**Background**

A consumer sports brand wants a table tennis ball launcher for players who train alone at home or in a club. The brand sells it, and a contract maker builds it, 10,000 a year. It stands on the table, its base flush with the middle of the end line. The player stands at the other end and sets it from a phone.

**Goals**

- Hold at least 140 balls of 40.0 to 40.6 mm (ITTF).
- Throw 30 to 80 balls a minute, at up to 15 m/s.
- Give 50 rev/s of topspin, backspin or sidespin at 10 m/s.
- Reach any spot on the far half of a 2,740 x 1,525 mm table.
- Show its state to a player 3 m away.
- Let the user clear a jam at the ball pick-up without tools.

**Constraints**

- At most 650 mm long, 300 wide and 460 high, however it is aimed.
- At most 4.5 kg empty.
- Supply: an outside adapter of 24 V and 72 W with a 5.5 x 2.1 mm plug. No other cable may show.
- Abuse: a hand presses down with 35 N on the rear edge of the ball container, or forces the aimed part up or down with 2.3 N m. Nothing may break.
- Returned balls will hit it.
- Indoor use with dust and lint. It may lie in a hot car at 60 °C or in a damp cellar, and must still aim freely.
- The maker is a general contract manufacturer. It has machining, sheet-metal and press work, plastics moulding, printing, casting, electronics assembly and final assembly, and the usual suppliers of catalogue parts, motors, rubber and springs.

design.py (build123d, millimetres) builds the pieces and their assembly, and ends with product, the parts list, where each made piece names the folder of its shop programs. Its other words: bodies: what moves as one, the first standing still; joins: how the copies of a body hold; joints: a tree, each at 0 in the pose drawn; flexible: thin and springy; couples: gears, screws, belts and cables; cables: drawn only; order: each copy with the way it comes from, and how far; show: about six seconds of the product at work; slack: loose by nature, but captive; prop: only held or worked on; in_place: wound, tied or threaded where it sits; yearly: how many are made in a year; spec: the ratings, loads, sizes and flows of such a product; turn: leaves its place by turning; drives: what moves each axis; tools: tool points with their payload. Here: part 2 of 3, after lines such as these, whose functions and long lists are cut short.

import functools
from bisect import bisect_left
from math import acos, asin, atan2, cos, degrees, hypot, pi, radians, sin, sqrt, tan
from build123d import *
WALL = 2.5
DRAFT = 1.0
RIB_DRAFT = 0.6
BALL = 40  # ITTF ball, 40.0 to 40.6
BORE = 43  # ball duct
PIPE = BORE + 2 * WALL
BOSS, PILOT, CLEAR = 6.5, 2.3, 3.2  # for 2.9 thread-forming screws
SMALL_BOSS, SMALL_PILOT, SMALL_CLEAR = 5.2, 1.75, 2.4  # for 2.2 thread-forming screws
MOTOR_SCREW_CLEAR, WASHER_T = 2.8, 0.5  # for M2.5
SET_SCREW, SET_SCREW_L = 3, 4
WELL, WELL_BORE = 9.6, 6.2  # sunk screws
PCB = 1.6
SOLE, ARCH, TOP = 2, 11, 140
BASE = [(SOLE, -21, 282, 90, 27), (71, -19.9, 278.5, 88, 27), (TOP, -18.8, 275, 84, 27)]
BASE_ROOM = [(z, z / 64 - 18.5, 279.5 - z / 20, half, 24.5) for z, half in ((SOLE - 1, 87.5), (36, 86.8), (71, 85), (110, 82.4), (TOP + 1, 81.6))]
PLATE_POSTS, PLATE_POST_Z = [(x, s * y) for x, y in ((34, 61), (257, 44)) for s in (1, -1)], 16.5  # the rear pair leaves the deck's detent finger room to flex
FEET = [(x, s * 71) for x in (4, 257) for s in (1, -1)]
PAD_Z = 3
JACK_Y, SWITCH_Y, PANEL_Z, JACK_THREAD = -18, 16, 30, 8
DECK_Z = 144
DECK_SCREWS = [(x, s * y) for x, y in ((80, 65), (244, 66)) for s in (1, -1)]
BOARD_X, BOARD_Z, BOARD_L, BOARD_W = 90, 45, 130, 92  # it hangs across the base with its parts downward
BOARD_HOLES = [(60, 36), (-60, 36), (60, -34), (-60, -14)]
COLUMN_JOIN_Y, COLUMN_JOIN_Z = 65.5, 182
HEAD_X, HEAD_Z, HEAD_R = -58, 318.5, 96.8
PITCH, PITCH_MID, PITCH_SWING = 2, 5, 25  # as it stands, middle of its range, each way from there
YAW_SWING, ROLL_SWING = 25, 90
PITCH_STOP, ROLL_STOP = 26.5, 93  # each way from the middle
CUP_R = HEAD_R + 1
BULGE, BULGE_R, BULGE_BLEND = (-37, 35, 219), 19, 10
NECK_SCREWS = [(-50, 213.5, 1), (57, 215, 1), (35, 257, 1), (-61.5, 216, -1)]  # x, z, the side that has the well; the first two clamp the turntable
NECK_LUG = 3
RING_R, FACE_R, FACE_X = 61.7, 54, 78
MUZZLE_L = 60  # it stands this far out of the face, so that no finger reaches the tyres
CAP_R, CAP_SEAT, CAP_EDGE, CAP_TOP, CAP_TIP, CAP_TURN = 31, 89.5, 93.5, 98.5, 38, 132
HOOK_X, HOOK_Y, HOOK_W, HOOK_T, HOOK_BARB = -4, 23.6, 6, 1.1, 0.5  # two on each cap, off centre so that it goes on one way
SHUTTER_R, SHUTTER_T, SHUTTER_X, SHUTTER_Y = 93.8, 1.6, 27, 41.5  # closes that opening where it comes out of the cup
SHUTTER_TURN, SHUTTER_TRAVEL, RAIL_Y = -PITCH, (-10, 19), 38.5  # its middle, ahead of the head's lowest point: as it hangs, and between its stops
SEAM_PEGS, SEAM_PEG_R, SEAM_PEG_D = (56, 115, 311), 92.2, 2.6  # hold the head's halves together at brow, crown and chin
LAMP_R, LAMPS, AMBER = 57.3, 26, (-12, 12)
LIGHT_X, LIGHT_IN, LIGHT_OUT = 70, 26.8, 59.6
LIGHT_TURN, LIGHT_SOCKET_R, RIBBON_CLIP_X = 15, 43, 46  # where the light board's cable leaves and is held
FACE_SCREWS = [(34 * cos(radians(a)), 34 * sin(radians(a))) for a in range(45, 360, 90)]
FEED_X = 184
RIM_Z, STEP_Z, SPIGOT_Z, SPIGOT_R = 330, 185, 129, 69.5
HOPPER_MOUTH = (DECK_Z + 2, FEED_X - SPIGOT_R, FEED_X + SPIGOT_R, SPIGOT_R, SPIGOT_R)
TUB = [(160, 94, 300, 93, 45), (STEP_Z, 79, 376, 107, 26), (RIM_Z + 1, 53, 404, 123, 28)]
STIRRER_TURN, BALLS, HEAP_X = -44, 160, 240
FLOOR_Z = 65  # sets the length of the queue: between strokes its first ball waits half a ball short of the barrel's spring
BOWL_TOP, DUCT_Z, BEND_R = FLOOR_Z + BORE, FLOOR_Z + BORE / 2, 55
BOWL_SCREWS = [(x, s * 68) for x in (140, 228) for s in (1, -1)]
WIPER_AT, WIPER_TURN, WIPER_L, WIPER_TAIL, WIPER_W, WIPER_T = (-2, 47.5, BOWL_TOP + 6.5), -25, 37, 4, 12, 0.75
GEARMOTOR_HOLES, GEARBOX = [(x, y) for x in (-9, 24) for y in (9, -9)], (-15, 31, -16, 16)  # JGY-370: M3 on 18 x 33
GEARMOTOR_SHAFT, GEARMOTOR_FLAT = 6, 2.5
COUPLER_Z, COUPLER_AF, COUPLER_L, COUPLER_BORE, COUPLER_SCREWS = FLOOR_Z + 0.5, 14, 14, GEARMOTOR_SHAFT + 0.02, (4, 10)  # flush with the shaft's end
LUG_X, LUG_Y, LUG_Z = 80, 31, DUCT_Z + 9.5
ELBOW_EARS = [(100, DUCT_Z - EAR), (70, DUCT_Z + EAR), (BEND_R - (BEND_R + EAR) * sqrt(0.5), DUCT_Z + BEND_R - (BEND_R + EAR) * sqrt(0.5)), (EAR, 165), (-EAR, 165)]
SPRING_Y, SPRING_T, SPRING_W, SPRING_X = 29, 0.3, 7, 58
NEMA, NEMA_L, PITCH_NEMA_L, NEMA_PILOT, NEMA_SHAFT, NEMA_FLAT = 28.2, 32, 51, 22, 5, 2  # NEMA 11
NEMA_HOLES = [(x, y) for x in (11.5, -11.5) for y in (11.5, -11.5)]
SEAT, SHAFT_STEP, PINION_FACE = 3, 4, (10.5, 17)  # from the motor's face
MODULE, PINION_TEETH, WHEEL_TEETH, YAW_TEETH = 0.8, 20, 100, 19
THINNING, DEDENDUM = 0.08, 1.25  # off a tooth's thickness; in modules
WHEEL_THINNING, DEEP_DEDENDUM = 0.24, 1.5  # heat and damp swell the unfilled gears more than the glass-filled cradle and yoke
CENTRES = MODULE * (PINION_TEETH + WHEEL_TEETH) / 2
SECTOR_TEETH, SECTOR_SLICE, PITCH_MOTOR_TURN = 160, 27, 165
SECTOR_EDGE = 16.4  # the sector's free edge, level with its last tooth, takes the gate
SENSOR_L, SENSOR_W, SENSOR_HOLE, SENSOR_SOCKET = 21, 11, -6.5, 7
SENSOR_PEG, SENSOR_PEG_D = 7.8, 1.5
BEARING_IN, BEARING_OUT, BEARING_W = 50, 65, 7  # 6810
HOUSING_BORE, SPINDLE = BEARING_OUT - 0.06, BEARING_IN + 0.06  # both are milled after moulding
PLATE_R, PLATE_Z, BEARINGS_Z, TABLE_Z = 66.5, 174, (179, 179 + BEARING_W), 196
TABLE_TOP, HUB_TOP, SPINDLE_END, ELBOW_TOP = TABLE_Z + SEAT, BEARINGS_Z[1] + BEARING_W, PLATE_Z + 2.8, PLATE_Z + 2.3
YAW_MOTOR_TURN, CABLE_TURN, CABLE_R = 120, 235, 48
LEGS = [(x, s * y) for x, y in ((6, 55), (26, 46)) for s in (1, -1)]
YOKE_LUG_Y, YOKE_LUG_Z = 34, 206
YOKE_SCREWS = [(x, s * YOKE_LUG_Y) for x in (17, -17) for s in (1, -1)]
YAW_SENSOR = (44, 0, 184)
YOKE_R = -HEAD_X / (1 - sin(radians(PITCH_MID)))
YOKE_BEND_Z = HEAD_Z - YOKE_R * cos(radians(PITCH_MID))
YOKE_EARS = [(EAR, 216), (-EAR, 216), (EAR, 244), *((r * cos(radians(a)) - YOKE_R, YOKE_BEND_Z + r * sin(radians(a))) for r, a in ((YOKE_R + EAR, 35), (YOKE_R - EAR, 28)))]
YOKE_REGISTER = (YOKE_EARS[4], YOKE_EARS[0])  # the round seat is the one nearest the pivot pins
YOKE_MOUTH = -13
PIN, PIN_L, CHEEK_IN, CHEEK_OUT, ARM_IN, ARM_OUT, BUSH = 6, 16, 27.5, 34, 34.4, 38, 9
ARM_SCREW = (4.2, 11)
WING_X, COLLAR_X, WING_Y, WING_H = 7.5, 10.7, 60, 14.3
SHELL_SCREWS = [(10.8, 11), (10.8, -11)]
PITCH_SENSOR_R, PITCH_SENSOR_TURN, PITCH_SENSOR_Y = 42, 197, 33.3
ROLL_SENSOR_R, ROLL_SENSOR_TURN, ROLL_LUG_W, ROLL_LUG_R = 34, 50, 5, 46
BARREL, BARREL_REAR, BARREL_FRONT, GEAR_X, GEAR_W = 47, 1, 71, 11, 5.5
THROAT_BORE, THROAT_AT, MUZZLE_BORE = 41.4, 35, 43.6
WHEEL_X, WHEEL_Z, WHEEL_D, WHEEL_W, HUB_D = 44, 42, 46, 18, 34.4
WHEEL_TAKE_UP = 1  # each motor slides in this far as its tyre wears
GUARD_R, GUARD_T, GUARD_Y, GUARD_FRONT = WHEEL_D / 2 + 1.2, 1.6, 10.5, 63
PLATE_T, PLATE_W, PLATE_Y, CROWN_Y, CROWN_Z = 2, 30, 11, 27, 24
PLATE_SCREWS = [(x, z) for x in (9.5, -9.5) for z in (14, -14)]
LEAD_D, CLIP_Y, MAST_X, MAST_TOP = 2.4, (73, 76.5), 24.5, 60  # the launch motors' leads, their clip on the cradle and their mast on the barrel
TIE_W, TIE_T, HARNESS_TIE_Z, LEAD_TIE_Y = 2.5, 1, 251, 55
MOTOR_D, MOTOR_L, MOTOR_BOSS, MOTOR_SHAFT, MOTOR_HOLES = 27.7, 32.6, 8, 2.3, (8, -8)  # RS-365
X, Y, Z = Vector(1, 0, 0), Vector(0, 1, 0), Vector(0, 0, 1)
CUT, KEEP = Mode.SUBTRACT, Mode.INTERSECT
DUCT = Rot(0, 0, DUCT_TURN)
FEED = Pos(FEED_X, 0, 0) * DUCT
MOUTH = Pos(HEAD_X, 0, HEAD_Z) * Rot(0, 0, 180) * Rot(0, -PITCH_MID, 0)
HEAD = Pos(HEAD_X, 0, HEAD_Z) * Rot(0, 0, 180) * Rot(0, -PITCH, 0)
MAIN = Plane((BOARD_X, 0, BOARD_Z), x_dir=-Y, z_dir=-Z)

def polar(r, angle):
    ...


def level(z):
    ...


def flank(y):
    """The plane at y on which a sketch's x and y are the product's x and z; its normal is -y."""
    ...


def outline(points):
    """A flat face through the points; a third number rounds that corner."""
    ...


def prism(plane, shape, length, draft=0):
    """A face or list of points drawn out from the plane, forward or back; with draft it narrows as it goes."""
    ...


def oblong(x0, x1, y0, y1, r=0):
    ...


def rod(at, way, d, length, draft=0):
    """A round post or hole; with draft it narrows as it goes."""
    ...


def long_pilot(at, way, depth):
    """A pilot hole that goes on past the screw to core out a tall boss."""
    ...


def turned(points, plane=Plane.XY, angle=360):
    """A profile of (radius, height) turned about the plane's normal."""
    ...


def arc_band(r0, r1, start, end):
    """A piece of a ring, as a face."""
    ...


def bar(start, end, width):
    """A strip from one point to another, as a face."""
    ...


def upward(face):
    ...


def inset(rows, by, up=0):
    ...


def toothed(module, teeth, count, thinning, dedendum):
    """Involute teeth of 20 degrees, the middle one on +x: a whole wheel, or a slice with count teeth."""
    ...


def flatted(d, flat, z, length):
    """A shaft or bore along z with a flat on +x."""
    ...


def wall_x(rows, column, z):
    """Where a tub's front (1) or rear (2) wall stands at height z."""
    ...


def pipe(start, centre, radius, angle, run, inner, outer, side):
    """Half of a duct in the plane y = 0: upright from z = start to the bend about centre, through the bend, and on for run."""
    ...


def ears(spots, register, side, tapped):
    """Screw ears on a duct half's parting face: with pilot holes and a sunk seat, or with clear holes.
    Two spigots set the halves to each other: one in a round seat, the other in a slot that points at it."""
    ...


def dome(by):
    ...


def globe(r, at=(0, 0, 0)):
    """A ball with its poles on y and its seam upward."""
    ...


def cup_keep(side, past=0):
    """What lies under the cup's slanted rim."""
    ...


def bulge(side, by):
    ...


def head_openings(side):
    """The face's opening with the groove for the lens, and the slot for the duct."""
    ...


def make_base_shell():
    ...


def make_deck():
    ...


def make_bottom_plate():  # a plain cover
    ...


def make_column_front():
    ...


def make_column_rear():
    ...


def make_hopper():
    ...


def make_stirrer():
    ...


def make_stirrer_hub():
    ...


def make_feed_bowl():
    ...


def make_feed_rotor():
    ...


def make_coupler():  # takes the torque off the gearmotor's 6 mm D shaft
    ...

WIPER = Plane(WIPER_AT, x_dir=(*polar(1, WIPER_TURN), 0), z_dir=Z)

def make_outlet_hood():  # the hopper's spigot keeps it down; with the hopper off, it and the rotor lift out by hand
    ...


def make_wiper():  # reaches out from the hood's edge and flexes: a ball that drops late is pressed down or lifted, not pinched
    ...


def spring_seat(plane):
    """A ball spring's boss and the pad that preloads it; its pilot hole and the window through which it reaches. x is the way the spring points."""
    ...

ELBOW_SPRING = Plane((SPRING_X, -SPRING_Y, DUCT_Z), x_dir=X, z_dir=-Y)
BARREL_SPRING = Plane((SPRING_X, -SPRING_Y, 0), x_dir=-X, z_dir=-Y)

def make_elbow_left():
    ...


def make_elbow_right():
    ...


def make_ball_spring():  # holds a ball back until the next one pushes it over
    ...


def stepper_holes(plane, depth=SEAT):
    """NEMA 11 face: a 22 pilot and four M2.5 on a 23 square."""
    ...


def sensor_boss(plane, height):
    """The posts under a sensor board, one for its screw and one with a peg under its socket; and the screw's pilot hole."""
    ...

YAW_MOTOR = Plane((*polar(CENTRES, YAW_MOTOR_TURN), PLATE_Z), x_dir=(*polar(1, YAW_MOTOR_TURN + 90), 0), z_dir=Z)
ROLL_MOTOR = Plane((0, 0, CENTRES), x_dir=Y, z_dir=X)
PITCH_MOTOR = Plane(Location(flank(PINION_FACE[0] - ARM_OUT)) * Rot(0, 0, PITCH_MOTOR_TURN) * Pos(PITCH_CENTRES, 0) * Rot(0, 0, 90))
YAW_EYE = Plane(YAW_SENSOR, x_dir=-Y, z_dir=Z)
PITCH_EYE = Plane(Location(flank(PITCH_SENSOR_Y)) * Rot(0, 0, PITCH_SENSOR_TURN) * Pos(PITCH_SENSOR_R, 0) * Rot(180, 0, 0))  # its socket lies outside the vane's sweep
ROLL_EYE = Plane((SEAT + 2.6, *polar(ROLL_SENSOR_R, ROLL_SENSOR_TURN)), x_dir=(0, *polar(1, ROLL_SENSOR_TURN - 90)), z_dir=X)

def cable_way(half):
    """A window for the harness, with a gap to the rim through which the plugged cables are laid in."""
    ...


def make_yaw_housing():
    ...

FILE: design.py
def make_turntable():
    low, shaft, top = SPINDLE_END, SPINDLE / 2, HUB_TOP
    pitch, reach = MODULE * WHEEL_TEETH / 2, 180 * (YAW_TEETH + 1.5) / WHEEL_TEETH
    with BuildPart() as table:
        add(turned([(BORE / 2 + 1, low), (shaft - 0.4, low), (shaft, low + 0.6), (shaft, top), (shaft + 1.2, top), (shaft + 1.3, TABLE_Z), (64, TABLE_Z), (64, TABLE_TOP), (PIPE / 2 + 2.4, TABLE_TOP),
                    (PIPE / 2 + 2.3, TABLE_TOP + 3), (PIPE / 2 + 0.7, TABLE_TOP + 3), (PIPE / 2 + 0.3, TABLE_TOP), (BORE / 2 + 0.5, TABLE_TOP)]))
        with BuildSketch(level(PLATE_Z + 11)):
            add(toothed(MODULE, WHEEL_TEETH, YAW_TEETH, THINNING, DEDENDUM), rotation=YAW_MOTOR_TURN)
            Circle(pitch - 3.6, mode=CUT)
        extrude(amount=7)
        add(Rot(0, 0, YAW_MOTOR_TURN - reach) * turned([(pitch - 3.8, PLATE_Z + 18), (pitch + 1, PLATE_Z + 18), (pitch + 1.2, TABLE_Z), (pitch - 4, TABLE_Z)], angle=2 * reach))
        flag_r, flag_z = YAW_SENSOR[0], YAW_SENSOR[2] + 5.4
        add(prism(level(flag_z), upward(arc_band(flag_r - 2.5, flag_r + 2.5, 0, 30)), TABLE_Z - flag_z, -DRAFT))  # home flag
        add(prism(level(flag_z + 2), upward(arc_band(flag_r - 0.8, flag_r + 0.8, 2.3, 27.7)), TABLE_TOP - flag_z - 2, -DRAFT), mode=CUT)
        add([rod((x, y, TABLE_TOP), Z, BOSS + 0.3, YOKE_LUG_Z - TABLE_TOP, DRAFT) for x, y in YOKE_SCREWS])
        for x, z, _ in NECK_SCREWS[:2]:  # forks that the neck halves clamp
            add(prism(level(TABLE_TOP), oblong(x - 4.4, x + 4.4, -NECK_LUG / 2 - 0.15, NECK_LUG / 2 + 0.15), z + 2.5 - TABLE_TOP, RIB_DRAFT))
            add(prism(flank(3), oblong(x - 1.6, x + 1.6, z - 1.6, z + 8, 1.5), 6), mode=CUT)
        add([rod((x, y, YOKE_LUG_Z), -Z, PILOT, 8) for x, y in YOKE_SCREWS], mode=CUT)
        add([prism(level(TABLE_Z), opening, SEAT) for opening in cable_way(12 + YAW_SWING)], mode=CUT)
    return table.part


def make_pinion():
    low, high = PINION_FACE
    with BuildPart() as pinion:
        with BuildSketch(level(low)):
            add(toothed(MODULE, PINION_TEETH, PINION_TEETH, THINNING, DEEP_DEDENDUM))
        extrude(amount=high - low)
        add(rod((0, 0, SHAFT_STEP), Z, 8.8, low - SHAFT_STEP, -DRAFT))
        add(turned([(4.2, high), (5.5, high), (5.35, low + 2), (4.35, low + 2)]), mode=CUT)
        add([flatted(NEMA_SHAFT - 0.09, NEMA_FLAT - 0.04, SHAFT_STEP, high - SHAFT_STEP), rod((0, 0, high - 2), Z, NEMA_SHAFT + 0.2, 2)], mode=CUT)
    return pinion.part


# Neck and pitch joint


def neck_bosses(side):
    """Where each boss of a neck half begins, and whether the screw's head is sunk in it."""
    return [(Vector(x, side * NECK_LUG / 2 * (k < 2), z), well == side) for k, (x, z, well) in enumerate(NECK_SCREWS)]


def neck_well(at, side):
    return rod(at + Y * side * 2, Y * side, WELL_BORE, 120, -RIB_DRAFT)


def neck_half(side):
    centre = (HEAD_X, 0, HEAD_Z)
    half = prism(flank(0), oblong(-170, 90, 190, 430), -side * 110)
    with BuildPart() as neck:
        add([dome(0) & half, bulge(side, 0)])
        fillet(neck.edges().filter_by(GeomType.BSPLINE).filter_by(lambda edge: abs((edge @ 0.5).Y) > 1), BULGE_BLEND)
        add(globe(CUP_R + WALL, centre) & cup_keep(side))
        add([dome(WALL), bulge(side, WALL)], mode=CUT)
        for at, sunk in neck_bosses(side):
            add(rod(at, Y * side, WELL - 0.4 if sunk else BOSS - 0.5, 60, -RIB_DRAFT) & (dome(WALL / 2) + bulge(side, WALL / 2)))
        add(globe(CUP_R, centre), mode=CUT)
        for at, sunk in neck_bosses(side):
            add([neck_well(at, side), rod(at, Y * side, CLEAR, 3)] if sunk else long_pilot(at, Y * side, 22), mode=CUT)
        x, z, well = NECK_SCREWS[-1]
        if well == side:  # the front well is opened where its wall would feather out
            add(prism(flank(side * 7), oblong(x - 7, x, z - 2.2, z + 2.2), -side * 20, -DRAFT), mode=CUT)
    return neck.part


def make_neck_left():
    return neck_half(-1)


def make_neck_right():
    return neck_half(1)


def yoke_pipe(inner, outer, side, past=0):
    whole = pipe(TABLE_TOP - past, (-YOKE_R, YOKE_BEND_Z), YOKE_R, 90 - PITCH_MID, 0, inner, outer, side)
    return whole - MOUTH * prism(flank(30), oblong(YOKE_MOUTH + past, 30, -35, 35), 60)


def motor_pocket(past=0):
    """The room for the pitch motor under its seat; it is open on three sides."""
    return prism(PITCH_MOTOR.offset(past), oblong(-19, NEMA / 2 + 0.3, -19, NEMA / 2 + 1), PINION_FACE[0] - ARM_OUT - past, -RIB_DRAFT)


def yoke_half(side):  # about the head's centre, with its mouth square to x
    out, stand = -side, MOUTH.inverse()
    lugs = [(x, y) for x, y in YOKE_SCREWS if y * side > 0]
    solids, holes = ears(YOKE_EARS, YOKE_REGISTER, side, side > 0)
    solids += [prism(flank(side * 8), oblong(x - 4.5, x + 4.5, YOKE_LUG_Z - 0.2, YOKE_LUG_Z + 3.2), -side * (YOKE_LUG_Y - 4), RIB_DRAFT) for x, y in lugs]
    holes += [prism(level(YOKE_LUG_Z - 1), oblong(x - 1.6, x + 1.6, y - side * 1.6, side * 45, 1.5), 5) for x, y in lugs]
    with BuildPart() as yoke:
        for s in (1, -1):  # two ribs carry the pivot boss beyond the duct's mouth
            add(prism(flank(out * 14), [(0, s * 3.6), (0, s * 6.5), (-26, s * 9), (-26, s * 6.1)], -out * (CHEEK_OUT - 14), RIB_DRAFT))
        add(prism(flank(0), oblong(YOKE_MOUTH, 9, -12, 12), -out * CHEEK_IN), mode=CUT)
        add(rod((0, out * CHEEK_IN, 0), Y * out, 13.2, CHEEK_OUT - CHEEK_IN, DRAFT))
        add([rod((0, out * CHEEK_IN, 0), Y * out, PIN - 0.07, 9), rod((0, out * CHEEK_OUT, 0), Y * -out, PIN + 0.6, 0.4, 40)], mode=CUT)
        add([stand * solid for solid in (yoke_pipe(BORE, PIPE, side), *solids)])
        for s, heel in ((1, (-30, 17)), (-1, (-24, -30))):  # the cradle stops on these
            ramp = [(YOKE_MOUTH, s * 16), (YOKE_MOUTH, -s * YOKE_MOUTH / tan(radians(PITCH_STOP))), polar(32, s * (90 + PITCH_STOP)), heel]
            add(prism(flank(0), ramp, -out * 2.5))
        catch = 270 + SHUTTER_TRAVEL[0] + PITCH_STOP - 15  # a hook keeps the shutter's rear edge inside the cup
        add([prism(flank(0), arc_band(86.4, top, start, catch + 1.8), -out * 2.5) for top, start in ((88.8, 240), (91.4, catch))])
        if side > 0:  # seat of the pitch motor, on a wall and two ribs
            top, edge = ARM_OUT - PINION_FACE[0] + SEAT, NEMA / 2 + 0.8
            floor = PITCH_MOTOR.offset(SEAT - top)
            add(prism(floor, [(-edge, -edge, 3), (edge + 2.7, -edge), (edge + 2.7, edge), (-edge, edge, 3)], top, RIB_DRAFT) - motor_pocket())
            add([prism(floor, bar((edge + 1, y), foot, 2.8), top, RIB_DRAFT) for y, foot in ((edge - 1.4, (27, 34)), (1.6 - edge, (52, 5)))])
            add([*stepper_holes(PITCH_MOTOR), motor_pocket()], mode=CUT)
        else:
            boss, pilot = sensor_boss(PITCH_EYE, 11)
            add(boss)
            add(pilot, mode=CUT)
        add([stand * hole for hole in (*holes, yoke_pipe(0, BORE, side, 1))], mode=CUT)
    return yoke.part


def make_yoke_left():
    return yoke_half(-1)


def make_yoke_right():
    return yoke_half(1)


def cradle_holes(side, past=0):
    """What the cradle has along y on one side: a keyhole that passes the pin and takes the bush, the screw of the sector or vane, the screws of the shell."""
    keyhole = rod((0, side * (ARM_IN - 0.5), 0), Y * side, BUSH + 0.1, 5 + past) + prism(flank(side * (ARM_IN - 0.5)), [(0, -3.2), (0, 3.2), (-9, 3.9), (-9, -3.9)], -side * (5 + past))
    holes = [keyhole, rod((ARM_SCREW[0], side * (CHEEK_IN + 2.5), ARM_SCREW[1]), Y * side, PILOT, 9 + past)]
    return holes + [rod((x, side * (WING_Y - 9), z), Y * side, PILOT, 9 + past) for x, z in SHELL_SCREWS]


def make_cradle():
    bore = BARREL / 2 + 0.23
    with BuildPart() as cradle:
        with BuildSketch(Plane.YZ):  # seat of the roll motor and sensor
            add(outline([(-16, 18), (-16, CENTRES + 16, 3), (16, CENTRES + 16, 3), (16, 42), (31, 28, 3), (31, 18, 1), (18, 18)]))
            add(outline(oblong(-6, 6, -33, -22, 2)))  # meets the yoke's lower stop
        extrude(amount=SEAT)
        add(prism(Plane.YZ, oblong(-1.3, 1.3, -32, -25), COLLAR_X - 1, RIB_DRAFT))
        add(rod((0, 0, 0), X, BARREL + 6.3, COLLAR_X, DRAFT))
        add(rod((WING_X, 0, 0), -X, BARREL + 6.6, WING_X, RIB_DRAFT) & prism(Plane.YZ, oblong(-30, 30, -WING_H - 1, WING_H + 1), WING_X))
        with BuildSketch(Plane.YZ.offset(WING_X)):
            Rectangle(2 * WING_Y, 2 * WING_H)
        extrude(amount=SEAT)
        for s in (1, -1):
            arm = [(WING_X, WING_H), (ARM_SCREW[0] - 3.3, WING_H - 0.2, 3), (-7.5, 5, 6), (-7.5, -5, 6), (WING_X, -12)]
            add(prism(flank(s * 20), arm, -s * 30) & prism(Plane.YZ.offset(WING_X), oblong(s * ARM_IN, s * ARM_OUT, -20, 20), -16, RIB_DRAFT))
            add(prism(Plane.YZ.offset(WING_X), oblong(s * (CHEEK_IN + 1.5), s * (ARM_IN + 1), ARM_SCREW[1] - 3.2, WING_H), -6.4, DRAFT))
            add([prism(Plane.YZ.offset(WING_X), oblong(s * (WING_Y - 10.5), s * WING_Y, z - 3.3, z + 3.3), BOSS + 0.1, RIB_DRAFT) for x, z in SHELL_SCREWS])
            add(cradle_holes(s), mode=CUT)
            peg = oblong(-s * ROLL_LUG_W / 2, -s * (ROLL_LUG_W / 2 + 3), -ROLL_LUG_R - 1, 4 - ROLL_LUG_R)  # the ring gear's lug stops on it
            add(prism(Plane.YZ.offset(WING_X + SEAT), Rot(0, 0, -s * ROLL_STOP) * outline(peg), GEAR_W, RIB_DRAFT))
        with BuildSketch(Plane.YZ.offset(WING_X)):  # clip that holds the launch motors' leads outside the wheels' sweep
            add(outline(oblong(WING_Y - 3, CLIP_Y[1] + 3, -4.5, 4.5, 1.5)))
            with Locations(*((y, 0) for y in CLIP_Y)):
                Circle(LEAD_D / 2 + 0.1, mode=CUT)
                Rectangle(4, LEAD_D - 0.4, align=(Align.MIN, Align.CENTER), mode=CUT)
        extrude(amount=SEAT)
        boss, pilot = sensor_boss(ROLL_EYE, 2.6)
        add(boss)
        add([pilot, *stepper_holes(ROLL_MOTOR), turned([(0, 0), (bore + 0.4, 0), (bore, 2.6), (bore, COLLAR_X - 0.4), (bore + 0.4, COLLAR_X), (0, COLLAR_X)], Plane.YZ)], mode=CUT)
    return cradle.part


def pivot_bush():
    """The plain bearing that sector and vane share: a spigot in the cradle's arm, a boss, and a blind bore that keeps the pin in. Its z is outward from the arm."""
    mouth, end = ARM_IN - ARM_OUT, CHEEK_IN + PIN_L + 0.5 - ARM_OUT
    spigot = turned([(0, mouth), (BUSH / 2 - 0.3, mouth), (BUSH / 2, mouth + 0.8), (BUSH / 2, 0), (0, 0)])
    bore = turned([(0, mouth), (PIN / 2 + 0.4, mouth), (PIN / 2 + 0.14, mouth + 0.4), (PIN / 2 + 0.05, end), (0, end)])
    return spigot, rod((0, 0, SEAT), Z, 11, end + 1.8 - SEAT, DRAFT), bore


def make_pitch_sector():
    root, reach = MODULE * (SECTOR_TEETH / 2 - DEEP_DEDENDUM), 180 * (SECTOR_SLICE - 0.5) / SECTOR_TEETH
    ends = [PITCH_MOTOR_TURN - reach, PITCH_MOTOR_TURN + reach]
    spigot, boss, bore = pivot_bush()
    with BuildPart() as sector:
        with BuildSketch():
            add(toothed(MODULE, SECTOR_TEETH, SECTOR_SLICE, WHEEL_THINNING, DEEP_DEDENDUM), rotation=PITCH_MOTOR_TURN)
            Circle(root - 2.4, mode=CUT)
        extrude(amount=PINION_FACE[1] - PINION_FACE[0])
        with BuildSketch():
            rim = [polar(root - 0.4, ends[0] + k * reach / 3) for k in range(7)]
            add(outline([(WING_X - 0.1, -SECTOR_EDGE), (WING_X - 0.1, WING_H + 0.5), (-3, WING_H + 0.5, 6), *rim]))
            add(outline([(*polar(22, PITCH_MOTOR_TURN), 3), *((*polar(root - 9, a), 3) for a in (ends[0] + 9, PITCH_MOTOR_TURN, ends[1] - 9))]), mode=CUT)
        extrude(amount=SEAT)
        add([spigot, boss])
        add([bore, rod((*ARM_SCREW, 0), Z, CLEAR, SEAT)], mode=CUT)
    return sector.part


def make_pitch_vane():
    home, r, span = PITCH_SENSOR_TURN, PITCH_SENSOR_R + 2.5, PITCH_STOP + 5
    spigot, boss, bore = pivot_bush()
    with BuildPart() as vane:
        with BuildSketch():
            add(outline([(WING_X - 0.1, -6), (-4, -7), polar(r - 12, home), (*polar(r, home), 1), (*polar(r + 0.3, home - span / 2), 9), (*polar(r, home - span), 2), (1, WING_H + 0.5, 2), (WING_X - 0.1, WING_H + 0.5)]))
            mirror(about=Plane.XZ, mode=Mode.REPLACE)
        extrude(amount=SEAT)
        add([spigot, boss])
        add([bore, rod((ARM_SCREW[0], -ARM_SCREW[1], 0), Z, CLEAR, SEAT)], mode=CUT)
    return vane.part


# Head and roll joint


def head_wall(side):
    """Half of the ball, with the seat of its cap and its side of the lap joint."""
    inner, mid, seat = HEAD_R - WALL, HEAD_R - WALL / 2, CAP_SEAT - WALL
    lap = 0 if side > 0 else 2.2
    joint = [(mid - 0.05, 0), (mid - 0.15, -2), (inner + 0.1, -2)] if side > 0 else [(mid + 0.05, 0), (mid - 0.05, lap)]
    with BuildPart() as wall:
        with BuildSketch(Plane.XZ):
            with BuildLine():
                outside = RadiusArc((HEAD_R, 0), (CAP_R + 0.2, sqrt(HEAD_R**2 - (CAP_R + 0.2) ** 2)), -HEAD_R)
                inside = RadiusArc((sqrt(inner**2 - lap**2), lap), (sqrt(inner**2 - seat**2), seat), -inner)
                Polyline(outside @ 1, (CAP_R + 0.1, CAP_SEAT), (0, CAP_SEAT), (0, seat), inside @ 1)
                Polyline(outside @ 0, *joint, inside @ 0)
            make_face()
        revolve(axis=Axis.Z)
    return Plane((0, 0, 0), x_dir=X, z_dir=Y * side) * wall.part


def shutter_rail(side):
    """The groove in which the shutter's edge runs, closed by a stop at each end."""
    r = sqrt((SHUTTER_R - SHUTTER_T) ** 2 - SHUTTER_Y**2) - 0.3
    half = degrees(asin(SHUTTER_X / r))
    start, end = 270 + SHUTTER_TRAVEL[0] - half, 270 + SHUTTER_TRAVEL[1] + half
    walls = [(RAIL_Y, arc_band(r - 1.5, r, start - 1.2, end + 1.2)), (SHUTTER_Y + 2.5, arc_band(r - 1, r + 4, start - 0.5, end + 0.5)),
             (RAIL_Y, arc_band(r - 1.5, r + 5, start - 1.2, start)), (RAIL_Y, arc_band(r - 1.5, r + 5, end, end + 1.2))]
    return [prism(flank(side * y), upward(wall), -side * (52 - y), -RIB_DRAFT) & globe(HEAD_R - 1) for y, wall in walls]


RIBBON_WAY = Vector(RIBBON_CLIP_X, *polar(sqrt((HEAD_R - WALL) ** 2 - RIBBON_CLIP_X**2), LIGHT_TURN)).normalized()
RIBBON_SEAT = Plane(RIBBON_WAY * (HEAD_R - WALL - 0.4), x_dir=X - RIBBON_WAY * RIBBON_WAY.X, z_dir=-RIBBON_WAY)

def head_half(side):  # the ball is split down its middle to leave the mould
    seat = CAP_SEAT - WALL
    with BuildPart() as head:
        add(head_wall(side))
        rib = turned([(RING_R - 1, LIGHT_X - 2.4), (RING_R + 6.3, LIGHT_X - 3.2), (RING_R + 2.4, LIGHT_X + 1.2), (RING_R - 1, LIGHT_X + 1.2)], Plane((0, 0, 0), x_dir=Y * -side, z_dir=X))
        add(rib & prism(flank(side * 2.4), oblong(50, 90, -80, 80), -side * 80))  # backs the lens
        add([rod((x, side * WING_Y, z), Y * side, WELL, seat + 1 - WING_Y, -RIB_DRAFT) for x, z in SHELL_SCREWS])
        add(shutter_rail(side))
        for angle in SEAM_PEGS:  # sockets on the left half, pegs on the right
            at = flank(0).from_local_coords(polar(SEAM_PEG_R, angle))
            if side > 0:
                add(rod(at, Y, SEAM_PEG_D + 2.2, 32, -RIB_DRAFT) & globe(HEAD_R - 1))
                add([rod(at, Y, SEAM_PEG_D - 0.09, 6), rod(at, Y, SEAM_PEG_D + 0.5, 0.35, 40), rod(at + Y * 6, Y, SEAM_PEG_D - 0.15, 9, RIB_DRAFT)], mode=CUT)
            else:
                root = Rot(0, 0, angle) * outline(oblong(SEAM_PEG_R - 1.4, HEAD_R, -1.4, 1.4, 1.2))
                add([prism(flank(-2.4), root, 27, -RIB_DRAFT) & globe(HEAD_R - 1), rod(at - Y * 2.4, Y, SEAM_PEG_D, 7), rod(at + Y * 4.6, Y, SEAM_PEG_D, 0.6, 30)])
        if side > 0:
            add(rod(RIBBON_SEAT.origin, RIBBON_WAY, 18, 1))  # flat for the ribbon's clip
        add(head_openings(side), mode=CUT)
        for x, z in SHELL_SCREWS:
            add([rod((x, side * (WING_Y + 2), z), Y * side, WELL_BORE, 30, -RIB_DRAFT), rod((x, side * WING_Y, z), Y * side, CLEAR, 3)], mode=CUT)
        windows = [oblong(HOOK_X - HOOK_W / 2 - 0.2, HOOK_X + HOOK_W / 2 + 0.2, s * (HOOK_Y - HOOK_T - 1.1), s * (HOOK_Y + 0.05)) for s in (1, -1)]
        add([prism(flank(side * seat), window, -side * WALL) for window in windows], mode=CUT)  # for the cap's hooks
    return head.part


def make_head_left():
    return head_half(1)


def make_head_right():
    return head_half(-1)


def make_shutter():  # lies about the head's lowest point
    with BuildPart() as shutter:
        add(globe(SHUTTER_R))
        add(globe(SHUTTER_R - SHUTTER_T), mode=CUT)
        add(prism(level(0), oblong(-SHUTTER_X, SHUTTER_X, -SHUTTER_Y, SHUTTER_Y, 1), -HEAD_R), mode=KEEP)
        add(prism(level(-89.3), oblong(-SHUTTER_X, 1.6 - SHUTTER_X, -6, 6), 3.6, DRAFT))  # the yoke's hook catches this rib
    return shutter.part


def hook_notch(s, depth):
    """Where the head's wall lies in a cap's hook, over a square ledge."""
    return prism(Plane.YZ.offset(HOOK_X - HOOK_W), oblong(s * HOOK_Y, s * (HOOK_Y + depth), CAP_SEAT - WALL, CAP_SEAT), 2 * HOOK_W)


def side_cap(side):
    """The cap over the head's screws; z is outward, and its pointer aims up and back."""
    r, turn = CAP_R, -side * CAP_TURN
    with BuildPart() as cap:
        add(turned([(r - 0.2, CAP_SEAT), (r, CAP_EDGE), (r - 0.6, CAP_TOP, 2.6), (r - 4.2, CAP_TOP, 0.8), (r - 5.4, CAP_TOP - 1.6), (0, CAP_TOP - 1.2), (0, CAP_TOP - 3.4), (r - 2.4, CAP_TOP - 3.8), (r - 2.2, CAP_SEAT)]))
        spread = degrees(acos((r - 0.4) / (CAP_TIP + 2)))
        pointer = [polar(r - 0.4, turn - spread), (*polar(CAP_TIP + 2, turn), 6), polar(r - 0.4, turn + spread), polar(r - 4, turn)]
        add(prism(level(CAP_EDGE + 1), pointer, CAP_TOP - CAP_EDGE - 1.2, 8) - rod((0, 0, 0), Z, 2 * r - 5, 110))
        add(Rot(0, 0, turn) * prism(level(CAP_TOP - 0.9), oblong(r - 2, r + 4, -0.7, 0.7), 2), mode=CUT)  # the pointer's tick
        tip, barb = CAP_SEAT - 5, HOOK_Y + HOOK_BARB
        for s in (1, -1):  # hooks
            add(prism(level(CAP_TOP - 3), oblong(HOOK_X - HOOK_W / 2, HOOK_X + HOOK_W / 2, s * (HOOK_Y - HOOK_T - 0.1), s * (barb + 0.1)), tip - CAP_TOP + 3, RIB_DRAFT))
            lead_in = prism(Plane.YZ.offset(HOOK_X - HOOK_W), [(s * (HOOK_Y - 0.3), tip), (s * (barb + 0.2), tip), (s * (barb + 0.2), tip + 2)], 2 * HOOK_W)
            add([hook_notch(s, 1), lead_in], mode=CUT)
    return cap.part


def make_cap_left():
    return side_cap(1)


def make_cap_right():
    return side_cap(-1)


def beam_slot():  # way for the ball counter's beam
    return prism(Plane.YZ.offset(-27), [(-1.7, 63), (1.7, 63), (1.4, 73.4), (-1.4, 73.4)], 54)


def make_face_disc():
    back, socket, tip = FACE_X - WALL, BARREL / 2 + 0.23, FACE_X + 0.5 + MUZZLE_L
    with BuildPart() as face:
        add(turned([(FACE_R - 0.4, back), (FACE_R - 0.45, FACE_X - 0.2), (26, FACE_X + 0.4, 2), (25.3, tip, 0.7), (23.6, tip, 0.7), (22.9, FACE_X + 2), (22, BARREL_FRONT + 0.3), (socket, BARREL_FRONT + 0.3), (socket + 0.07, 64.5), (socket + 0.4, 64), (26, 64), (26.2, back)]))
        add([rod((x, y, back), -Z, SMALL_BOSS + 0.2, back - LIGHT_X - PCB, DRAFT) for x, y in FACE_SCREWS])
        add([rod((x, y, LIGHT_X + PCB), Z, SMALL_PILOT, 5.5) for x, y in FACE_SCREWS], mode=CUT)
        add(beam_slot(), mode=CUT)
    return face.part


def make_ring_lens():
    x, back, seat = LIGHT_X, FACE_X - WALL, LIGHT_X + PCB
    with BuildPart() as lens:
        add(turned([(FACE_R - 1.5, seat), (FACE_R - 1.6, back), (FACE_R, back), (FACE_R + 0.1, FACE_X - 0.2), (RING_R - 0.1, FACE_X - 0.8, 3.2), (RING_R, x + 0.9), (RING_R + 1.4, x + 0.75), (RING_R + 1.4, x - 0.6),
                    (LIGHT_OUT + 0.3, x - 0.6), (LIGHT_OUT + 0.1, back, 1.5), (FACE_R + 1.3, back + 0.4), (FACE_R + 1.1, seat)]))
        with BuildSketch(level(back + 0.6)):  # baffles between the green lamps
            with PolarLocations(LAMP_R + 0.2, LAMPS + 1, 180, 180, endpoint=True):
                Rectangle(6, 1.2)
        extrude(amount=seat - back - 0.6, taper=DRAFT)
        add([prism(level(x - 1), oblong(s * RING_R, s * 70, -2.1, 2.1), 3) for s in (1, -1)], mode=CUT)  # keyways
        add(Rot(0, 0, LIGHT_TURN) * prism(level(seat - 1), oblong(50, FACE_R + 3, -4, 4), 3.6, DRAFT), mode=CUT)  # way for the cable
    return lens.part


def barrel_bore(past=0):
    """Its rear and its front part: a funnel, then 42.6 narrowing to a throat that centres the ball; from where the tyres grip, it opens toward the muzzle."""
    rear = [(THROAT_BORE / 2, THROAT_AT), (21.3, BARREL_REAR + 3), (22.4, BARREL_REAR)]
    front = [(THROAT_BORE / 2, THROAT_AT), (MUZZLE_BORE / 2, BARREL_FRONT)]
    return [turned([(0, THROAT_AT), *part, (part[-1][0], part[-1][1] + on), (0, part[-1][1] + on)], Plane.YZ) for part, on in ((rear, -past - 1), (front, past + 1))]


def wheel_plane(s):
    return Plane((WHEEL_X, 0, s * WHEEL_Z), x_dir=Z * s, z_dir=Y)


def wheel_room(s):
    """The inside of a wheel's guard, and its window in the barrel."""
    return turned([(0, -GUARD_Y), (GUARD_R, -GUARD_Y), (GUARD_R + 0.4, 25), (0, 25)], wheel_plane(s))


def barrel_keys():
    return [prism(Plane.YZ.offset(GEAR_X), oblong(s * 22, s * (BARREL / 2 + 1.3), -2, 2), GEAR_W) for s in (1, -1)]


def bead(r, play=0):
    """The bead in the ring gear's bore, or with play the barrel's groove for it."""
    x = GEAR_X + GEAR_W / 2
    return [(r, x - 0.7 - play), (r - 0.45, x - 0.4 - play), (r - 0.45, x + 0.2 + play), (r, x + 1.4 + play)]


def make_barrel():
    r, stop = BARREL / 2, GEAR_X + GEAR_W
    with BuildPart() as barrel:
        add(turned([(0, BARREL_REAR), (r - 0.4, BARREL_REAR), (r, BARREL_REAR + 0.6), *bead(r, 0.15), (r, stop), (r + 1.4, stop), (r + 1.4, stop + 1.2), (r, stop + 1.5), (r, BARREL_FRONT - 0.6), (r - 0.4, BARREL_FRONT), (0, BARREL_FRONT)], Plane((0, 0, 0), x_dir=Z, z_dir=X)))
        seat, holes = spring_seat(BARREL_SPRING)
        add([*seat, *barrel_keys(), *(rod((WHEEL_X + x, CROWN_Y, z), -Y, BOSS - 0.3, 13, -RIB_DRAFT) for x, z in PLATE_SCREWS)])
        add(prism(flank(MAST_TOP), oblong(MAST_X - 1.2, MAST_X + 1.2, -3.5, 3.5), MAST_TOP - 22, -RIB_DRAFT))  # the motors' leads are tied to this mast
        outer, under = GUARD_R + GUARD_T, -GUARD_Y - GUARD_T
        behind = prism(level(-80), [(0, -15), (GUARD_FRONT - 0.2, -15), (GUARD_FRONT, 0), (GUARD_FRONT - 0.2, 15), (0, 15)], 160)
        for s in (1, -1):  # guards keep the leads off the wheels; a driver reaches the motors' screws through their floors
            add(turned([(12, under), (outer - 0.05, under), (outer + 0.1, 0), (outer - 0.05, GUARD_Y), (12, GUARD_Y)], wheel_plane(s)) & behind)
        add([*barrel_bore(), wheel_room(1), wheel_room(-1), *holes, *(rod((WHEEL_X + x, CROWN_Y, z), -Y, PILOT, 8.1) for x, z in PLATE_SCREWS)], mode=CUT)
    return barrel.part


def make_ring_gear():
    bore = BARREL / 2 + 0.1
    with BuildPart() as gear:
        with BuildSketch(level(GEAR_X)):
            add(toothed(MODULE, WHEEL_TEETH, WHEEL_TEETH, WHEEL_THINNING, DEEP_DEDENDUM), rotation=90)
            add(outline(oblong(-ROLL_LUG_W / 2, ROLL_LUG_W / 2, -ROLL_LUG_R, -38)))  # stops the roll
            Rectangle(BARREL + 2.8, 4.05, mode=CUT)
        extrude(amount=GEAR_W)
        add(turned([(0, GEAR_X), (bore, GEAR_X), *bead(bore), (bore, GEAR_X + GEAR_W), (0, GEAR_X + GEAR_W)]), mode=CUT)
        add(turned([(26.6, GEAR_X + GEAR_W), (36.8, GEAR_X + GEAR_W), (36.7, GEAR_X + 2), (26.7, GEAR_X + 2)]), mode=CUT)
        add(prism(level(GEAR_X), upward(arc_band(ROLL_SENSOR_R - 3, ROLL_SENSOR_R + 2, ROLL_SENSOR_TURN, ROLL_SENSOR_TURN + ROLL_STOP + 10)), 3), mode=CUT)  # home window: open on one side of home, to beyond the stop
    return gear.part


PLATE_BEND, PLATE_CORNER = 2, 10
PLATE_END = WHEEL_Z + PLATE_W / 2


def make_motor_plate():
    """A hat section astride the barrel."""
    t, r = PLATE_T, PLATE_BEND
    upper = [(PLATE_END, PLATE_Y + t), (CROWN_Z + t, PLATE_Y + t, r), (CROWN_Z + t, CROWN_Y + t, r + t)]
    lower = [(CROWN_Z, CROWN_Y, r), (CROWN_Z, PLATE_Y, r + t), (PLATE_END, PLATE_Y)]
    across = lambda points: [(-p[0], *p[1:]) for p in points[::-1]]
    with BuildPart() as plate:
        with BuildSketch(Plane.XZ):
            add(outline(upper + across(upper) + across(lower) + lower))
        extrude(amount=PLATE_W / 2, both=True)
        with BuildSketch():
            RectangleRounded(2 * PLATE_END, PLATE_W, PLATE_CORNER)
            for s in (1, -1):  # a motor slides in from the end with its wheel on
                SlotCenterPoint((s * PLATE_END, 0), (s * (WHEEL_Z - WHEEL_TAKE_UP), 0), MOTOR_BOSS + 0.1, mode=CUT)
                with Locations(*((s * (WHEEL_Z - WHEEL_TAKE_UP / 2), y) for y in MOTOR_HOLES)):
                    SlotCenterToCenter(WHEEL_TAKE_UP, MOTOR_SCREW_CLEAR, mode=CUT)
            with Locations(*((z, x) for x, z in PLATE_SCREWS)):
                Circle(CLEAR / 2, mode=CUT)
        extrude(amount=CROWN_Y + 5, mode=KEEP)
    return plate.part


def hub_rim():
    r, w = HUB_D / 2, WHEEL_W / 2
    return [(r - 0.15, -w), (r, 0), (r - 0.15, w)]


def make_wheel_hub():
    r, w, bore = HUB_D / 2, WHEEL_W / 2, MOTOR_SHAFT / 2 - 0.025
    with BuildPart() as hub:
        add(turned([*hub_rim(), (r - 1.9, w), (r - 2.1, 1), (3.3, 1), (3.2, 7), (bore + 0.3, 7), (bore, 6.6), (bore, -4), (3.2, -4), (3.3, -1), (r - 2.1, -1), (r - 1.9, -w)]))
        add([rod((x, 0, -1), Z, 6.6, 2) for x in MOTOR_HOLES], mode=CUT)  # way to the motor's screws
    return hub.part


def make_tyre():  # 40 Shore A: it takes two thirds of the squeeze, at about 13 N
    r, w = WHEEL_D / 2, WHEEL_W / 2
    with BuildPart() as tyre:
        add(turned([*hub_rim(), (r - 0.2, w, 1), (r, 0), (r - 0.2, -w, 1)]))
    return tyre.part


# Boards


def board(shape, holes):
    with BuildPart() as bare:
        with BuildSketch():
            add(shape)
            for x, y, d in holes:
                with Locations((x, y)):
                    Circle(d / 2, mode=CUT)
        extrude(amount=PCB)
    return bare.part


def make_main_board():
    return board(outline(oblong(-BOARD_L / 2, BOARD_L / 2, -BOARD_W / 2, BOARD_W / 2, 3)), [(x, y, CLEAR) for x, y in BOARD_HOLES])


def make_light_board():
    notch = Rot(0, 0, LIGHT_TURN) * outline(oblong(54, 65, -4, 4, 1))
    return board(Face(Wire.make_circle(LIGHT_OUT)) - notch, [(0, 0, 2 * LIGHT_IN), *((x, y, SMALL_CLEAR) for x, y in FACE_SCREWS)])


def make_sensor_board():
    return board(outline(oblong(-SENSOR_L / 2, SENSOR_L / 2, -SENSOR_W / 2, SENSOR_W / 2, 1.5)), [(SENSOR_HOLE, 0, SMALL_CLEAR), (SENSOR_PEG, 0, SENSOR_PEG_D + 0.3)])


# Bought parts


def stepper_case(length):
    with BuildPart() as motor:
        with BuildSketch():
            Rectangle(NEMA, NEMA)
            Rectangle(38, 38, rotation=45, mode=KEEP)
        extrude(amount=-length)
        add([rod((0, 0, 0), Z, NEMA_PILOT, 2), prism(level(1 - length), oblong(NEMA / 2, NEMA / 2 + 4, -6, 6), 6)])  # pilot, keyed socket
        add([rod((0, 0, -28), Z, NEMA_SHAFT + 0.1, 31), *(rod((x, y, 0), -Z, 2.5, 4.5) for x, y in NEMA_HOLES)], mode=CUT)
    return motor.part


def make_stepper():
    return stepper_case(NEMA_L)


def make_pitch_stepper():
    return stepper_case(PITCH_NEMA_L)


def make_stepper_shaft():
    with BuildPart() as shaft:
        add([rod((0, 0, -27.9), Z, NEMA_SHAFT, 27.9 + SHAFT_STEP), flatted(NEMA_SHAFT, NEMA_FLAT, SHAFT_STEP, 11)])
    return shaft.part


def make_launch_motor():
    with BuildPart() as motor:
        add(turned([(0, 2), (MOTOR_BOSS / 2, 2), (MOTOR_BOSS / 2, 0), (MOTOR_D / 2, 0, 1), (MOTOR_D / 2, -MOTOR_L), (4, -MOTOR_L), (4, -MOTOR_L - 2), (0, -MOTOR_L - 2)]))
        add(prism(level(-MOTOR_L), oblong(-12, -6, -3, 3), -4.8))  # keyed socket
        add([rod((0, 0, -30), Z, MOTOR_SHAFT + 0.1, 33), *(rod((x, 0, 0), -Z, 2.5, 3) for x in MOTOR_HOLES)], mode=CUT)
    return motor.part


def make_launch_shaft():
    with BuildPart() as shaft:
        add(rod((0, 0, -29.9), Z, MOTOR_SHAFT, 46.9))
    return shaft.part


def make_gearmotor():
    with BuildPart() as motor:
        add(prism(level(0), oblong(*GEARBOX, 3), -25))
        add([rod((31, -3.5, -12.7), X, 24.4, 31), rod((62, -3.5, -12.7), X, 20, 9), rod((0, 0, 0), Z, 10, 2)])  # motor, encoder, bush
        add(prism(level(-18), oblong(65, 70, -10.5, 3.5), -7))  # keyed socket
        add([rod((0, 0, -20), Z, GEARMOTOR_SHAFT + 0.1, 23), *(rod((x, y, 0), -Z, 3, 6) for x, y in GEARMOTOR_HOLES)], mode=CUT)
    return motor.part


def make_gearmotor_shaft():
    with BuildPart() as shaft:
        add([rod((0, 0, -19.9), Z, GEARMOTOR_SHAFT, 24.4), flatted(GEARMOTOR_SHAFT, GEARMOTOR_FLAT, 4.5, 12.5)])
    return shaft.part


def ring(inner, outer, width):
    with BuildPart() as part:
        add(turned(oblong(inner / 2, outer / 2, 0, width, 0.3)))
    return part.part


def make_bearing_outer():
    return ring(BEARING_IN + 4.1, BEARING_OUT, BEARING_W)


def make_bearing_inner():
    return ring(BEARING_IN, BEARING_IN + 4, BEARING_W)


def pan_screw(d, length, head, height, pointed):
    tip = [(0.1 * d, -length), (d / 2, 0.8 * d - length)] if pointed else [(0.38 * d, -length), (d / 2, 0.12 * d - length)]
    with BuildPart() as screw:
        add(turned([(0, -length), *tip, (d / 2, 0), (head / 2, 0), (head / 2, height / 2), (head * 0.31, height), (0, height)]))
        add([prism(level(height), oblong(-a, a, -b, b), -height * 0.55) for a, b in ((d / 2, d / 8), (d / 8, d / 2))], mode=CUT)
    return screw.part


def make_set_screw():
    with BuildPart() as screw:
        add(turned([(0, 0), (SET_SCREW / 2, 0), (SET_SCREW / 2, 0.35 - SET_SCREW_L), (SET_SCREW / 2 - 0.35, -SET_SCREW_L), (0, -SET_SCREW_L)]))
        with BuildSketch():
            RegularPolygon(0.75, 6, major_radius=False)
        extrude(amount=-1.5, mode=CUT)
    return screw.part


def make_pivot_pin():
    with BuildPart() as pin:
        add(turned([(0, 0), (PIN / 2 - 0.6, 0), (PIN / 2, 0.6), (PIN / 2, PIN_L - 0.6), (PIN / 2 - 0.6, PIN_L), (0, PIN_L)]))
    return pin.part


def cable_tie(loop, lock):
    """A tie drawn tight round the face loop, with its lock at that point."""
    with BuildPart() as tie:
        with BuildSketch(level(-TIE_W / 2)):
            add(loop)
            offset(amount=TIE_T)
            with Locations(lock):
                Rectangle(4, 3.5)
            add(loop, mode=CUT)
        extrude(amount=TIE_W)
    return tie.part


def make_harness_tie():
    r = PIPE / 2
    loop = Wire([Edge.make_three_point_arc(polar(r, -62), (0, r), polar(r, 242)), *Wire.make_polygon([polar(r, 242), (-4.5, -r - 5.8), (4.5, -r - 5.8), polar(r, -62)], close=False).edges()])
    return cable_tie(upward(Face(loop)), (-r - 2, 0))


def make_lead_tie():
    grown = (MAST_TOP - LEAD_TIE_Y + TIE_W / 2) * tan(radians(RIB_DRAFT))
    x, y = 1.2 + grown, 3.5 + grown
    return cable_tie(outline([(x, -y), (x, y), (-x, y), (-x - LEAD_D - 0.3, 2.8), (-x - LEAD_D - 0.3, -2.8), (-x, -y)]), (0, y + 1.75))


def make_ribbon_clip():
    with BuildPart() as clip:
        add(prism(Plane.YZ.offset(-4), [(-5, 0), (5, 0), (5, 1), (-3.8, 1), (-3.8, 2.2), (4, 2.2), (4.6, 3.2), (-5, 3.2)], 8))
    return clip.part


def make_washer():
    with BuildPart() as washer:
        add(turned(oblong(1.35, 3, 0, WASHER_T)))
    return washer.part


def make_foot():
    with BuildPart() as foot:
        add(turned([(0, 0), (8, 0), (6.7, -PAD_Z), (0, -PAD_Z)]))
    return foot.part


def make_jack():
    with BuildPart() as jack:
        add(turned([(0, -14), (4, -14), (5.5, -10), (5.5, 0), (4, 0), (4, JACK_THREAD), (2.85, JACK_THREAD), (2.85, -2), (1, -2), (1, JACK_THREAD - 1), (0, JACK_THREAD - 1)]))
    return jack.part


def make_jack_nut():
    with BuildPart() as nut:
        with BuildSketch():
            RegularPolygon(6.5, 6, major_radius=False)
            Circle(4, mode=CUT)
        extrude(amount=4)
    return nut.part


def make_switch():
    with BuildPart() as switch:
        add([prism(level(0), oblong(-10.5, 10.5, -7.5, 7.5), 2), prism(level(0), oblong(-9.5, 9.5, -6.35, 6.35), -11)])
        add([prism(flank(5), [(-8, 2), (8, 2), (8, 5), (0, 3), (-8, 3)], 10), *(prism(level(-11), oblong(x - 0.4, x + 0.4, -2.4, 2.4), -6) for x in (3.5, -3.5))])
    return switch.part


def make_ball():
    with BuildPart() as ball:
        Sphere(BALL / 2)
    return ball.part


# Places


def driven(at, way):
    """A screw whose head bears at that point, driven along way."""
    return Location(Plane(at, z_dir=-Vector(way)))


def on(plane, x=0, y=0, z=0, turn=0):
    return Location(plane) * Pos(x, y, z) * Rot(0, 0, turn)


HALF_TOOTH = 180 / PINION_TEETH
FRONT = HEAD * Location(Plane.YZ)
LAUNCH = [HEAD * Location(Plane((WHEEL_X, PLATE_Y + PLATE_T, s * WHEEL_Z), x_dir=X, z_dir=-Y)) for s in (1, -1)]
WHEELS = [HEAD * Location(Plane((WHEEL_X, 0, s * WHEEL_Z), x_dir=X, z_dir=Y)) for s in (1, -1)]
GEARMOTOR = FEED * Pos(0, 0, FLOOR_Z - WALL)
ROTOR = Pos(FEED_X, 0, 0) * Rot(0, 0, STIRRER_TURN)
SET_SCREWS = [ROTOR * driven((GEARMOTOR_FLAT + SET_SCREW_L, 0, COUPLER_Z + z), -X) for z in COUPLER_SCREWS]
REAR_WAY = Vector(BASE[2][0] - BASE[0][0], 0, BASE[0][2] - BASE[2][2]).normalized()
JACK, SWITCH = (Plane((wall_x(BASE, 2, PANEL_Z), y, PANEL_Z), x_dir=Y, z_dir=REAR_WAY) for y in (JACK_Y, SWITCH_Y))
JACK_BODY = on(JACK, z=wall_x(BASE_ROOM, 2, PANEL_Z) - JACK.origin.X)
EYES = [Location(YAW_EYE), MOUTH * Location(PITCH_EYE), HEAD * Location(ROLL_EYE)]
SPRINGS = [DUCT * Location(ELBOW_SPRING), HEAD * Location(BARREL_SPRING)]
STEPPERS = [Location(YAW_MOTOR), HEAD * Location(ROLL_MOTOR), MOUTH * Location(PITCH_MOTOR)]
PINIONS = [place * Rot(0, 0, turn + HALF_TOOTH) for place, turn in zip(STEPPERS, (90, -90, 90 + (PITCH_MID - PITCH) * SECTOR_TEETH / PINION_TEETH))]
SIDES = {s: Plane((0, 0, 0), x_dir=X, z_dir=Y * s) for s in (1, -1)}


HOPPER_ROOM = inset([HOPPER_MOUTH, *TUB], WALL, WALL)


def hopper_room(x, y, z):
    """How far a point lies inside the hopper's wall, measured level."""
    low, high = next(pair for pair in zip(HOPPER_ROOM, HOPPER_ROOM[1:]) if z < pair[1][0])
    _, front, rear, half, r = (a + (b - a) * max(z - low[0], 0) / (high[0] - low[0]) for a, b in zip(low, high))
    u, v = abs(x - (front + rear) / 2) - (rear - front) / 2 + r, abs(y) - half + r
    return r - hypot(max(u, 0), max(v, 0)) - min(max(u, v), 0)


def heap():
    """The balls as they settle: each takes the lowest free place, clear of the throat, the stirrer and a lane before it, heaped toward the middle."""
    rests, balls, (u, v) = {}, [], polar(1, STIRRER_TURN)
    heights, underside = [z / 10 for z in range(10 * DECK_Z, 10 * RIM_Z)], [polar(BALL / 2 + 0.2, a) for a in range(4, 90, 4)]
    for x in range(70, 390, 3):
        for y in range(-102, 103, 3):
            ahead, out = x - FEED_X, hypot(x - FEED_X, y)
            k = bisect_left(heights, True, key=lambda z: all(hopper_room(x, y, z - down) > wide for wide, down in underside))
            if k < len(heights) and out > SPIGOT_R - 12 and (abs(ahead * u + y * v) > BALL - 4 or y * u > ahead * v):
                rests[x, y] = heights[k]
    for _ in range(BALLS):
        at = min(rests, key=lambda p: rests[p] + 0.25 * hypot(p[0] - HEAP_X, p[1]))
        balls.append((*at, round(rests[at], 1)))
        for p in rests:
            if (gap := (BALL + 0.1) ** 2 - (p[0] - at[0]) ** 2 - (p[1] - at[1]) ** 2) > 0:
                rests[p] = max(rests[p], balls[-1][2] + sqrt(gap))
    return balls


# 2.9 x 9.5 screws, by what they fasten
SCREWS = {
    "deck": [driven((x, y, DECK_Z - 2.4), -Z) for x, y in DECK_SCREWS],
    "elbow halves": [DUCT * driven((x, -WALL, z), Y) for x, z in ELBOW_EARS],
    "elbow": [DUCT * driven((LUG_X, s * LUG_Y, LUG_Z - 2.8), Z) for s in (1, -1)],
    "bowl": [driven((x, y, BOWL_TOP - WALL), Z) for x, y in BOWL_SCREWS],
    "housing": [driven((x, y, TOP - WALL), Z) for x, y in LEGS],
    "column rear": [driven((WALL, s * COLUMN_JOIN_Y, COLUMN_JOIN_Z), -X) for s in (1, -1)],
    "bottom": [driven((x, y, PLATE_POST_Z - 2), Z) for x, y in PLATE_POSTS],
    "yoke halves": [driven((x, -WALL, z), Y) for x, z in YOKE_EARS],
    "yoke": [driven((x, y, YOKE_LUG_Z + 3), -Z) for x, y in YOKE_SCREWS],
    "arms": [HEAD * driven((ARM_SCREW[0], s * (ARM_OUT + SEAT), ARM_SCREW[1]), Y * -s) for s in (1, -1)],
    "head": [HEAD * driven((x, s * (WING_Y + 2), z), Y * -s) for s in (1, -1) for x, z in SHELL_SCREWS],
    "plate": [HEAD * driven((WHEEL_X + x, CROWN_Y + PLATE_T, z), -Y) for x, z in PLATE_SCREWS],
    "main board": [on(MAIN, x, y, PCB) for x, y in BOARD_HOLES],
}
SMALL_SCREWS = [*(eye * Pos(SENSOR_HOLE, 0, PCB) for eye in EYES), *(FRONT * driven((x, y, LIGHT_X), Z) for x, y in FACE_SCREWS), *(place * Pos(0, 0, SPRING_T) for place in SPRINGS), FEED * on(WIPER, z=WIPER_T)]
NECK_SCREW_PLACES = [driven((x, well * (2 + NECK_LUG / 2 * (k < 2)), z), Y * -well) for k, (x, z, well) in enumerate(NECK_SCREWS)]

if __name__ == "__main__":
    screw, long_screw = (pan_screw(2.9, length, 5.5, 2.4, True) for length in (9.5, 13))
    stepper_screw, motor_screw = (pan_screw(2.5, length, 5, 2.1, False) for length in (6, 5))
    small_screw, gearmotor_screw, set_screw, washer = pan_screw(2.2, 6.5, 4.2, 1.8, True), pan_screw(3, 6, 5.6, 2.4, False), make_set_screw(), make_washer()
    stepper, stepper_shaft, pinion, sensor, spring = make_stepper(), make_stepper_shaft(), make_pinion(), make_sensor_board(), make_ball_spring()
    motor, motor_shaft, hub, tyre = make_launch_motor(), make_launch_shaft(), make_wheel_hub(), make_tyre()
    outer_ring, inner_ring, pin, foot, ball = make_bearing_outer(), make_bearing_inner(), make_pivot_pin(), make_foot(), make_ball()
    assembly = Compound(children=[
        Location() * make_base_shell(),  # Base shell-1
        Location() * make_deck(),  # Deck-1
        Location() * make_bottom_plate(),  # Bottom plate-1
        Location() * make_column_front(),  # Column front-1
        Location() * make_column_rear(),  # Column rear-1
        Location() * make_hopper(),  # Hopper-1
        *[Pos(x, y, PAD_Z) * foot for x, y in FEET],  # Foot
        on(MAIN) * make_main_board(),  # Main board-1
        JACK_BODY * make_jack(),  # Jack-1
        on(JACK) * make_jack_nut(),  # Jack nut-1
        on(SWITCH) * make_switch(),  # Switch-1
        FEED * make_feed_bowl(),  # Feed bowl-1
        FEED * make_outlet_hood(),  # Outlet hood-1
        FEED * on(WIPER) * make_wiper(),  # Wiper-1
        GEARMOTOR * make_gearmotor(),  # Feed gearmotor-1
        ROTOR * Pos(0, 0, FLOOR_Z - WALL) * make_gearmotor_shaft(),  # Feed shaft-1
        ROTOR * Pos(0, 0, COUPLER_Z) * make_coupler(),  # Coupler-1
        ROTOR * make_feed_rotor(),  # Feed rotor-1
        ROTOR * make_stirrer_hub(),  # Stirrer hub-1
        ROTOR * Location(Plane.XZ) * make_stirrer(),  # Stirrer-1
        DUCT * make_elbow_left(),  # Elbow left-1
        DUCT * make_elbow_right(),  # Elbow right-1
        *[place * spring for place in SPRINGS],  # Ball spring
        Location() * make_yaw_housing(),  # Yaw housing-1
        *[Pos(0, 0, z) * outer_ring for z in BEARINGS_Z],  # Bearing outer ring
        *[Pos(0, 0, z) * inner_ring for z in BEARINGS_Z],  # Bearing inner ring
        Location() * make_turntable(),  # Turntable-1

        *[place * stepper for place in STEPPERS[:2]],  # Stepper
        *[place * stepper_shaft for place in PINIONS[:2]],  # Stepper shaft
        STEPPERS[2] * make_pitch_stepper(),  # Pitch stepper-1
        PINIONS[2] * make_stepper_shaft(),  # Pitch shaft-1
        *[place * pinion for place in PINIONS],  # Pinion
        *[place * sensor for place in EYES],  # Sensor board
        MOUTH * make_yoke_left(),  # Yoke left-1
        MOUTH * make_yoke_right(),  # Yoke right-1
        Location() * make_neck_left(),  # Neck left-1
        Location() * make_neck_right(),  # Neck right-1
        *[place * set_screw for place in SET_SCREWS],  # Set screw
        *[HEAD * on(SIDES[s], z=CHEEK_IN) * pin for s in (1, -1)],  # Pivot pin
        HEAD * make_cradle(),  # Cradle-1
        HEAD * on(SIDES[-1], z=ARM_OUT) * make_pitch_sector(),  # Pitch sector-1
        HEAD * on(SIDES[1], z=ARM_OUT) * make_pitch_vane(),  # Pitch vane-1
        HEAD * make_barrel(),  # Barrel-1
        FRONT * make_ring_gear(),  # Ring gear-1
        HEAD * on(Plane((WHEEL_X, 0, 0), x_dir=Z, z_dir=Y)) * make_motor_plate(),  # Motor plate-1
        *[place * motor for place in LAUNCH],  # Launch motor
        *[place * motor_shaft for place in LAUNCH],  # Launch shaft
        *[place * hub for place in WHEELS],  # Wheel hub
        *[place * tyre for place in WHEELS],  # Tyre
        HEAD * make_head_left(),  # Head left-1
        HEAD * make_head_right(),  # Head right-1
        HEAD * Rot(0, -SHUTTER_TURN, 0) * make_shutter(),  # Shutter-1
        HEAD * on(RIBBON_SEAT) * make_ribbon_clip(),  # Ribbon clip-1
        HEAD * on(SIDES[1]) * make_cap_left(),  # Cap left-1
        HEAD * on(SIDES[-1]) * make_cap_right(),  # Cap right-1
        FRONT * make_face_disc(),  # Face disc-1
        FRONT * make_ring_lens(),  # Ring lens-1
        FRONT * Pos(0, 0, LIGHT_X) * make_light_board(),  # Light board-1
        *[place * screw for places in SCREWS.values() for place in places],  # Screw
        *[place * long_screw for place in NECK_SCREW_PLACES],  # Neck screw
        *[place * small_screw for place in SMALL_SCREWS],  # Small screw
        *[place * Pos(x, y, SEAT) * stepper_screw for place in STEPPERS for x, y in NEMA_HOLES],  # Stepper screw
        *[place * Pos(x, 0, PLATE_T) * washer for place in LAUNCH for x in MOTOR_HOLES],  # Wave washer
        *[place * Pos(x, 0, PLATE_T + WASHER_T) * motor_screw for place in LAUNCH for x in MOTOR_HOLES],  # Motor screw
        *[GEARMOTOR * Pos(x, y, WALL) * gearmotor_screw for x, y in GEARMOTOR_HOLES],  # Gearmotor screw
        Pos(0, 0, HARNESS_TIE_Z) * make_harness_tie(),  # Harness tie-1
        HEAD * on(Plane((MAST_X, LEAD_TIE_Y, 0), x_dir=X, z_dir=Y)) * make_lead_tie(),  # Lead tie-1
        *[Pos(*at) * ball for at in heap()],  # Ball
    ])


def copies(piece, *numbers):
    return [f"{piece}-{n}" for n in numbers]
